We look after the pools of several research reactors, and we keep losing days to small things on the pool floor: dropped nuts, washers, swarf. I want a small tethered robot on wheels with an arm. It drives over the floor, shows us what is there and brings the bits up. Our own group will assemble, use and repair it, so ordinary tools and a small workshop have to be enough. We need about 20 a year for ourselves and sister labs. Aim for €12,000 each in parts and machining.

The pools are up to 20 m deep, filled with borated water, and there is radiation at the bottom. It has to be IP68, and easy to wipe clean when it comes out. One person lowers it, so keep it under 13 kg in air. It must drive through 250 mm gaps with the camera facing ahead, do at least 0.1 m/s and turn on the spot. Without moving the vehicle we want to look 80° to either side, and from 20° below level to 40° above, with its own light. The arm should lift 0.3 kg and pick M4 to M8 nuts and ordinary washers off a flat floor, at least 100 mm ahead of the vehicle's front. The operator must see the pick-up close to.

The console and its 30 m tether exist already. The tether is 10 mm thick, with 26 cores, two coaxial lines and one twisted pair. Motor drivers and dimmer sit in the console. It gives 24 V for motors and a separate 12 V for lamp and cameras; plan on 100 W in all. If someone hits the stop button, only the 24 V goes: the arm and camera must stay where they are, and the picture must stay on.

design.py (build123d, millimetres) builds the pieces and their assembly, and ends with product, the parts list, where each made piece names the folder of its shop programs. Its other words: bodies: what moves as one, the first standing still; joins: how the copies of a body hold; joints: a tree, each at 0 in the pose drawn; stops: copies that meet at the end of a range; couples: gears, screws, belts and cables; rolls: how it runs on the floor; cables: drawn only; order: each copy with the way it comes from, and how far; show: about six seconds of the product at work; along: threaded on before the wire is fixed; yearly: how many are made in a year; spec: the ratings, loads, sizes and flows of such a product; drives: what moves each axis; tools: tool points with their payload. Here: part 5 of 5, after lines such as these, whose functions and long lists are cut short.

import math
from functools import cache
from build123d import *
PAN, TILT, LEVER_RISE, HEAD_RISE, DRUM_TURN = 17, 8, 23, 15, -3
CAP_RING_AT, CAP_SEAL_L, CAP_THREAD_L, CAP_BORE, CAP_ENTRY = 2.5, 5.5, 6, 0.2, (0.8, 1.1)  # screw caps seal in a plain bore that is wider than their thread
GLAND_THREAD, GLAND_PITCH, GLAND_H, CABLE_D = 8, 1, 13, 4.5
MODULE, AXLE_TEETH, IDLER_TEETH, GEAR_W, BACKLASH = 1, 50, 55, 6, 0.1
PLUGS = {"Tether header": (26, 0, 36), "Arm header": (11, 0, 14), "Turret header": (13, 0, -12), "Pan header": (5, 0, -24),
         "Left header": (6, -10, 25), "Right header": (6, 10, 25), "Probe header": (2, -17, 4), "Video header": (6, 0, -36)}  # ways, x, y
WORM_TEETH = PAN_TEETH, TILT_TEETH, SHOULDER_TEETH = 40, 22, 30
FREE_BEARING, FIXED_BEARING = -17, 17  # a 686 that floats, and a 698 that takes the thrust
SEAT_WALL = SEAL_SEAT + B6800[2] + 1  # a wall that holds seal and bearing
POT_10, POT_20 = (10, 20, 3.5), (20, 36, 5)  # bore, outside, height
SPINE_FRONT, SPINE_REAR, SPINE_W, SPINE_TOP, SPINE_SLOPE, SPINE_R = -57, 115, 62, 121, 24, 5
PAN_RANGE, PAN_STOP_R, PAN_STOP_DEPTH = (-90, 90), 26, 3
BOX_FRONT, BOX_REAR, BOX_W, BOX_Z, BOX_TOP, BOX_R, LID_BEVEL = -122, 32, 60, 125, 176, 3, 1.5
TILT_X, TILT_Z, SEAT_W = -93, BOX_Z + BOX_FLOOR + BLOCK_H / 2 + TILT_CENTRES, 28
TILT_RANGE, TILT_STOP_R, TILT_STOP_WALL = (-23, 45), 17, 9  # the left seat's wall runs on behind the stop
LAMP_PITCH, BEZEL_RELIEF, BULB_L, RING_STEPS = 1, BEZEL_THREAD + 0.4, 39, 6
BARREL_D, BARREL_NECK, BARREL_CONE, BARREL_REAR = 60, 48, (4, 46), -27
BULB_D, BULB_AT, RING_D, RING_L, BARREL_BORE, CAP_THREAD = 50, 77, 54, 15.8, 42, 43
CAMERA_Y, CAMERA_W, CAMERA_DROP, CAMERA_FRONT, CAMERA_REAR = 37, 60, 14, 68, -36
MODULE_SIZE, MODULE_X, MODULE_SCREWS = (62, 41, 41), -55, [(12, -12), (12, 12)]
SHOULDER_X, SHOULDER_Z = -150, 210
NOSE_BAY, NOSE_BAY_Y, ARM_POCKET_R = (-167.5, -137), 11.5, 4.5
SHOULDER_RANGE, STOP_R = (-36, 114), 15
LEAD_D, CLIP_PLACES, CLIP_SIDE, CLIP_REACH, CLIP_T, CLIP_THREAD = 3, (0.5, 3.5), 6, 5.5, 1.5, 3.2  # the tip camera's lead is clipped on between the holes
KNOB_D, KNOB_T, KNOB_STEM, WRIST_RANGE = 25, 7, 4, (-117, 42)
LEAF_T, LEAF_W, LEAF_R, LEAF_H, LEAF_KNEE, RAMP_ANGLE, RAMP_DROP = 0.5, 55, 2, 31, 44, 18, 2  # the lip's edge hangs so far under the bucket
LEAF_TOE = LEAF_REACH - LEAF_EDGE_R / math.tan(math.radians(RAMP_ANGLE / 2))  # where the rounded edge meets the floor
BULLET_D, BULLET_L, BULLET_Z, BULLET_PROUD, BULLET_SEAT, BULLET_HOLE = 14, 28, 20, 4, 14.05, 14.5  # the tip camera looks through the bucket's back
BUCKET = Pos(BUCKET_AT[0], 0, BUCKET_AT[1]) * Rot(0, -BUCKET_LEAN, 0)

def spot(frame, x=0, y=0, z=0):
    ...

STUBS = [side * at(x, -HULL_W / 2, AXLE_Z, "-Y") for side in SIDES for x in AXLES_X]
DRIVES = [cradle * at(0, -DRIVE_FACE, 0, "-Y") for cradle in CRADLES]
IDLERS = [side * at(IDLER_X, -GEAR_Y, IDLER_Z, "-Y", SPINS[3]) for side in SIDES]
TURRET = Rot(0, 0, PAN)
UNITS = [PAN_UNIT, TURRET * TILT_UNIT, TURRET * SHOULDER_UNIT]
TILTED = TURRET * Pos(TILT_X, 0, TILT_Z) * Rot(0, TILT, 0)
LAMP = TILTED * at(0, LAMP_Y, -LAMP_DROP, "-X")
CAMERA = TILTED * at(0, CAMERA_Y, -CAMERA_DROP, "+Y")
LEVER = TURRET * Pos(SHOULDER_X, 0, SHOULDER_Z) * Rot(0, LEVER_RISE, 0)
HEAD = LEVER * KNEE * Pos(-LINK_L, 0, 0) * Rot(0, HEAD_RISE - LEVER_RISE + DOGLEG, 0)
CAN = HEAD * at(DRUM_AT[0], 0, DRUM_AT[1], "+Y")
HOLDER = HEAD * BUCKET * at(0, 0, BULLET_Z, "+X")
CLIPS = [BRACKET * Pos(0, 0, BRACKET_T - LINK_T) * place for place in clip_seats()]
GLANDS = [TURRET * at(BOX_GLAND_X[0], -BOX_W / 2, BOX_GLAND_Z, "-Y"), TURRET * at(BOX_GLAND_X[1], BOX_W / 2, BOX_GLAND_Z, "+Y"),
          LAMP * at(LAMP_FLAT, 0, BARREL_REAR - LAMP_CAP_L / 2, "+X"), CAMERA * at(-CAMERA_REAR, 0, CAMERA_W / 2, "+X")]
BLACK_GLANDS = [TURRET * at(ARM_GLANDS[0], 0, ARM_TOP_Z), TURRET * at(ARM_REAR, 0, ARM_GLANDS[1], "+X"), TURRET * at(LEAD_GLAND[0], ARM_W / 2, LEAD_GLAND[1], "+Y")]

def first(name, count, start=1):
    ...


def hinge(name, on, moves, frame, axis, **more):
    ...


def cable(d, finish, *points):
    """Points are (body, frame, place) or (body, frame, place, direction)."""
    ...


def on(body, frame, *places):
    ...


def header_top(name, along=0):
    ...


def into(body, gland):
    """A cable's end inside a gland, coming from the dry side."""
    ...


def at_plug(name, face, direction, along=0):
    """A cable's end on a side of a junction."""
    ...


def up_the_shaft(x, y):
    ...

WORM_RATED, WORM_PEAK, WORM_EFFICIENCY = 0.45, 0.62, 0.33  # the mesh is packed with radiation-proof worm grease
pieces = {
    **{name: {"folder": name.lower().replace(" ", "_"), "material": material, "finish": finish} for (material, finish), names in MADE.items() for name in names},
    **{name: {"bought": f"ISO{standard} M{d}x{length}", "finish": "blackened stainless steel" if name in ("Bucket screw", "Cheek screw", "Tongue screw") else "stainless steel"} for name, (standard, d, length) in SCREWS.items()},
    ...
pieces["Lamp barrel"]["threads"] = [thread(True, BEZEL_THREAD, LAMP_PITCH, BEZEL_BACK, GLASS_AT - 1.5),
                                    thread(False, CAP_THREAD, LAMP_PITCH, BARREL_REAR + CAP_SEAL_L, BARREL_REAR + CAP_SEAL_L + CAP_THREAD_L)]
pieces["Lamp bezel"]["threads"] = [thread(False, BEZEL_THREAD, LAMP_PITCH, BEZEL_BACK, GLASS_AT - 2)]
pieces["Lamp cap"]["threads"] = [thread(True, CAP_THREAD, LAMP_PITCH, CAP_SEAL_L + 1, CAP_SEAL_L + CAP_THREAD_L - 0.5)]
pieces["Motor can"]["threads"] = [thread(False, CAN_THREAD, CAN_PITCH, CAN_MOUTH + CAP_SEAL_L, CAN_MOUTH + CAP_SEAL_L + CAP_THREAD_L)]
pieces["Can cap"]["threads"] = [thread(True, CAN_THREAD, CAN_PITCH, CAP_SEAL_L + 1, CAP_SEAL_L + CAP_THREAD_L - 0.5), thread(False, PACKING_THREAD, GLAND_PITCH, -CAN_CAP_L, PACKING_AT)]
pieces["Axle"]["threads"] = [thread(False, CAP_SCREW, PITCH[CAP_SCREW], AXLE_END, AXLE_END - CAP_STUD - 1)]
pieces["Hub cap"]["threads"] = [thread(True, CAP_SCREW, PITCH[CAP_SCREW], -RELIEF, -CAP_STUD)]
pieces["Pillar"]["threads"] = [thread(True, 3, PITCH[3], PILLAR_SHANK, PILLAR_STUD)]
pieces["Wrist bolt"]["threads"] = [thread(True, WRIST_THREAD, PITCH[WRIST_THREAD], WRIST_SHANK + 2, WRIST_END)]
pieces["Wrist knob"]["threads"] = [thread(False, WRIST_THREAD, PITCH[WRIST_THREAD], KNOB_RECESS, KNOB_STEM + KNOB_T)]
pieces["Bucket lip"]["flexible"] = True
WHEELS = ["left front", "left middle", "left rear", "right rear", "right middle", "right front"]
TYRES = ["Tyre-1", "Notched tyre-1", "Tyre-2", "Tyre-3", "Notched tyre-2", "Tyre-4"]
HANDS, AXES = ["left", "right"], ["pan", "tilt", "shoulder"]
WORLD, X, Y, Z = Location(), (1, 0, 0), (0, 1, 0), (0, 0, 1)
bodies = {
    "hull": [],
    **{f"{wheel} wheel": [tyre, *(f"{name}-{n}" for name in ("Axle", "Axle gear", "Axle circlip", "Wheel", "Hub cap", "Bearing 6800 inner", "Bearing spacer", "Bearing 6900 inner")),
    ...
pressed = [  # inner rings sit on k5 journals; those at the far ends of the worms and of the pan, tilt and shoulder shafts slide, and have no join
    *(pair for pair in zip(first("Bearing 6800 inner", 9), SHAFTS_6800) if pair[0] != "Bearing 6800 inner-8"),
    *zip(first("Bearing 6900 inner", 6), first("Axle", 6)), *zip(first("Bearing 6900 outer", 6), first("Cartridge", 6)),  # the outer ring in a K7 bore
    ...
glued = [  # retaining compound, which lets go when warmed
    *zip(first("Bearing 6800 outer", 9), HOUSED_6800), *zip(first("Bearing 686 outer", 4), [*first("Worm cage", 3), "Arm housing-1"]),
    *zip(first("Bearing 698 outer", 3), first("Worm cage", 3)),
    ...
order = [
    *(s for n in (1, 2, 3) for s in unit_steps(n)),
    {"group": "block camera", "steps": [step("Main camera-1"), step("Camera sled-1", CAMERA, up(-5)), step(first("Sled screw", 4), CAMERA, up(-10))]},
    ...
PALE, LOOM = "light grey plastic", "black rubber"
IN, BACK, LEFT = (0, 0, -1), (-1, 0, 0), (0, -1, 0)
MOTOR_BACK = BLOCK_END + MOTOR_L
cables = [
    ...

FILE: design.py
    cable(2.5, LOOM, header_top("Turret header", -9), *on("hull", WORLD, (-6, 5, 32)), *up_the_shaft(-1.2, -3), *on("turret", TURRET, (-4, -8, 141)), at_plug("Lamp plug", X, BACK)),
    cable(3, LOOM, header_top("Turret header"), *on("hull", WORLD, (1, 6, 31)), *up_the_shaft(2, 2), at_plug("Camera plug", LEFT, Y)),
    cable(2, LOOM, at_plug("Tilt plug", X, X), *on("turret", TURRET, (24, -9, 144), (14, 3, 150)), ("turret", UNITS[1], (MOTOR_BACK, 0, 7), BACK)),
    cable(2, LOOM, at_plug("Tilt plug", BACK, BACK), *on("turret", TURRET, (-10, -15, 149), (-35, -13, 154), ((-68, -13, 154), BACK)),
          ("turret", TURRET, (TILT_X + POT_10[1] / 2, SEAT_WALL + 2 - BOX_W / 2, TILT_Z - 5), BACK)),
    cable(2.5, LOOM, at_plug("Lamp plug", LEFT, LEFT), into("turret", GLANDS[0])),
    cable(3, LOOM, at_plug("Camera plug", Y, Y), into("turret", GLANDS[1])),
    # In lamp, camera and arm
    cable(2.5, LOOM, ("camera", LAMP, (0, 0, BULB_AT - BULB_L - 10), IN), ("camera", LAMP, (0, 0, BARREL_REAR + CAP_THREAD_L), IN), into("camera", GLANDS[2])),
    cable(3, LOOM, ("camera", CAMERA, (MODULE_X + MODULE_SIZE[0], 0, CAMERA_W / 2), X), into("camera", GLANDS[3])),
    cable(2, LOOM, ("turret", UNITS[2], (MOTOR_BACK, 0, 7), X), at_plug("Arm splitter", IN, Z, 2)),
    cable(2, LOOM, *on("turret", TURRET, ((SHOULDER_X + POT_10[1] / 2, NOSE_BAY_Y - 2, SHOULDER_Z + 4), X), ((-124, 3, 208), X), ((-110, 2, 208), X), ((-80, -6, 210), X)), at_plug("Arm splitter", BACK, X, -7)),
    cable(3, LOOM, ("turret", BLACK_GLANDS[0], (0, 0, -3), IN), *on("turret", TURRET, ((-80, 0, 213), X)), at_plug("Arm splitter", BACK, X)),
    cable(4, LOOM, at_plug("Arm splitter", X, X), into("turret", BLACK_GLANDS[1])),
    cable(LEAD_D, LOOM, ("turret", BLACK_GLANDS[2], (0, 0, -3), IN), at_plug("Arm splitter", BACK, X, 6)),
    # The tip camera's lead lies behind the arm, with a loop at shoulder and wrist
    cable(LEAD_D, LOOM, into("turret", BLACK_GLANDS[2]), *on("turret", BLACK_GLANDS[2], ((0, 0, GLAND_H + 1), Z)), *on("turret", TURRET, ((-86, 45, 213), BACK), (-112, 29, 212), (-150, 27, 208)),
          *on("link", LEVER, (-36, 18, -4), (-58, -6, -8)), *(p for clip in CLIPS for p in on("link", clip, ((CLIP_REACH, 0, LEAD_D / 2 + 1), Y))),
          *on("link", HOLDER, (-38, -10, 43), (-29, 12, 43)), *on("head", HOLDER, (-12, 19, 43), (-1, 7, 40), ((0, 0, BULLET_L - BULLET_PROUD), IN))),
]

product = {
    "name": "Reactor pool inspection crawler",
    "yearly": 20,
    "pieces": pieces,
    "bodies": bodies,
    "joins": [*([a, b, "press"] for a, b in pressed), *([a, b, "glue"] for a, b in glued), *([f"{name}-1", "Junction board-1", "solder"] for name in PLUGS),
              ["Jaw plug-1", "Jaw motor-1", "solder"], *([tyre, wheel, "overmould"] for tyre, wheel in zip(TYRES, first("Wheel", 6)))],
    "joints": [
        *({**hinge(wheel, "hull", f"{wheel} wheel", stub, Z), "axis": Y} for wheel, stub in zip(WHEELS, STUBS)),
        *({**hinge(f"{hand} {part}", "hull", f"{hand} {part}", frames[n], Z), "axis": Y} for part, frames in (("motor", DRIVES), ("idler", IDLERS)) for n, hand in enumerate(HANDS)),
        hinge("pan", "hull", "turret", Pos(0, 0, SPINE_TOP), Z, range=[end - PAN for end in PAN_RANGE]),
        hinge("tilt", "turret", "camera", TILTED, Y, range=[end - TILT for end in TILT_RANGE]),
        hinge("shoulder", "turret", "link", LEVER, Y, range=list(SHOULDER_RANGE)),
        hinge("wrist", "link", "head", HEAD, Y, range=list(WRIST_RANGE), holds_by=["Friction washer-2", "Link-1"]),
        hinge("jaw", "head", "drum", CAN, Z),
        *(hinge(f"{axis} worm", body, f"{axis} worm", unit * Pos(FIXED_BEARING, 0, 0), X) for axis, body, unit in zip(AXES, ("hull", "turret", "turret"), UNITS))],
    "stops": [{"joint": "wrist", "at": angle, "between": ["Link-1", stop]} for angle, stop in zip(WRIST_RANGE, ("Wrist stop-1", "Bucket-1"))],
    "couples": [
        *(c for n, hand in enumerate(HANDS) for a, m, b in [WHEELS[3 * n:3 * n + 3]] for c in (
            {"follows": f"{hand} motor", "drive": m, "ratio": -AXLE_TEETH / IDLER_TEETH, "between": [f"Motor gear-{n + 1}", f"Axle gear-{3 * n + 2}"]},
            {"follows": a, "drive": f"{hand} motor", "ratio": -IDLER_TEETH / AXLE_TEETH, "between": [f"Axle gear-{3 * n + 1}", f"Motor gear-{n + 1}"]},
            {"follows": f"{hand} idler", "drive": m, "ratio": -AXLE_TEETH / IDLER_TEETH, "between": [f"Idler gear-{n + 1}", f"Axle gear-{3 * n + 2}"]},
            {"follows": b, "drive": f"{hand} idler", "ratio": -IDLER_TEETH / AXLE_TEETH, "between": [f"Axle gear-{3 * n + 3}", f"Idler gear-{n + 1}"]})),
        *({"follows": f"{axis} worm", "drive": axis, "ratio": count, "between": [f"Worm-{n}", wheel]}
          for n, (axis, count, wheel) in enumerate(zip(AXES, WORM_TEETH, ("Pan wheel-1", "Tilt wheel-1", "Worm wheel-1")), 1))],
    "drives": [  # a worm pair passes on a third of the torque, and locks itself in place of a brake
        *({"joint": f"{hand} middle", "by": [f"Drive motor-{n}", f"Drive motor shaft-{n}"], "rated": 2.6, "peak": 4, "speed": 180} for n, hand in enumerate(HANDS, 1)),
        *({"joint": axis, "by": [f"Worm motor-{n}", f"Worm motor shaft-{n}"], "rated": round(WORM_RATED * count * WORM_EFFICIENCY, 1),
           "peak": round(WORM_PEAK * count * WORM_EFFICIENCY, 1), "speed": round(540 / count, 1)} for n, (axis, count) in enumerate(zip(AXES, WORM_TEETH), 1)),
        {"joint": "jaw", "by": ["Jaw motor-1", "Jaw motor shaft-1"], "rated": 0.6, "peak": 1, "speed": 120}],
    "tools": [{"on": "Bucket lip-1", "at": spot(HEAD * BUCKET, -LEAF_TOE, 0, -RAMP_DROP), "payload_kg": 0.3}],
    "rolls": {"along": [-1, 0, 0], "wheels": [[wheel, tyre] for wheel, tyre in zip(WHEELS, TYRES)]},
    "cables": cables,
    "order": order,
    "show": [
        {"move": {"wrist": 24}, "seconds": 0.5},  # by hand, before the dive: the bucket will lie flat on the floor
        {"light": True, "move": {"roll": 140, "pan": -PAN}, "seconds": 1.2},
        {"move": {"shoulder": -29.9, "tilt": TILT_RANGE[0] - TILT}, "seconds": 1},
        {"move": {"jaw": -360, "roll": 170}, "seconds": 1.2, "steady": True},
        {"move": {"shoulder": 60, "tilt": 25}, "seconds": 1.3},
        {"move": {"pan": -60, "roll": 40}, "seconds": 1.3}],
    "spec": {"grams": 10000, "volts": 24, "watts": 100, "ip": 68},
}
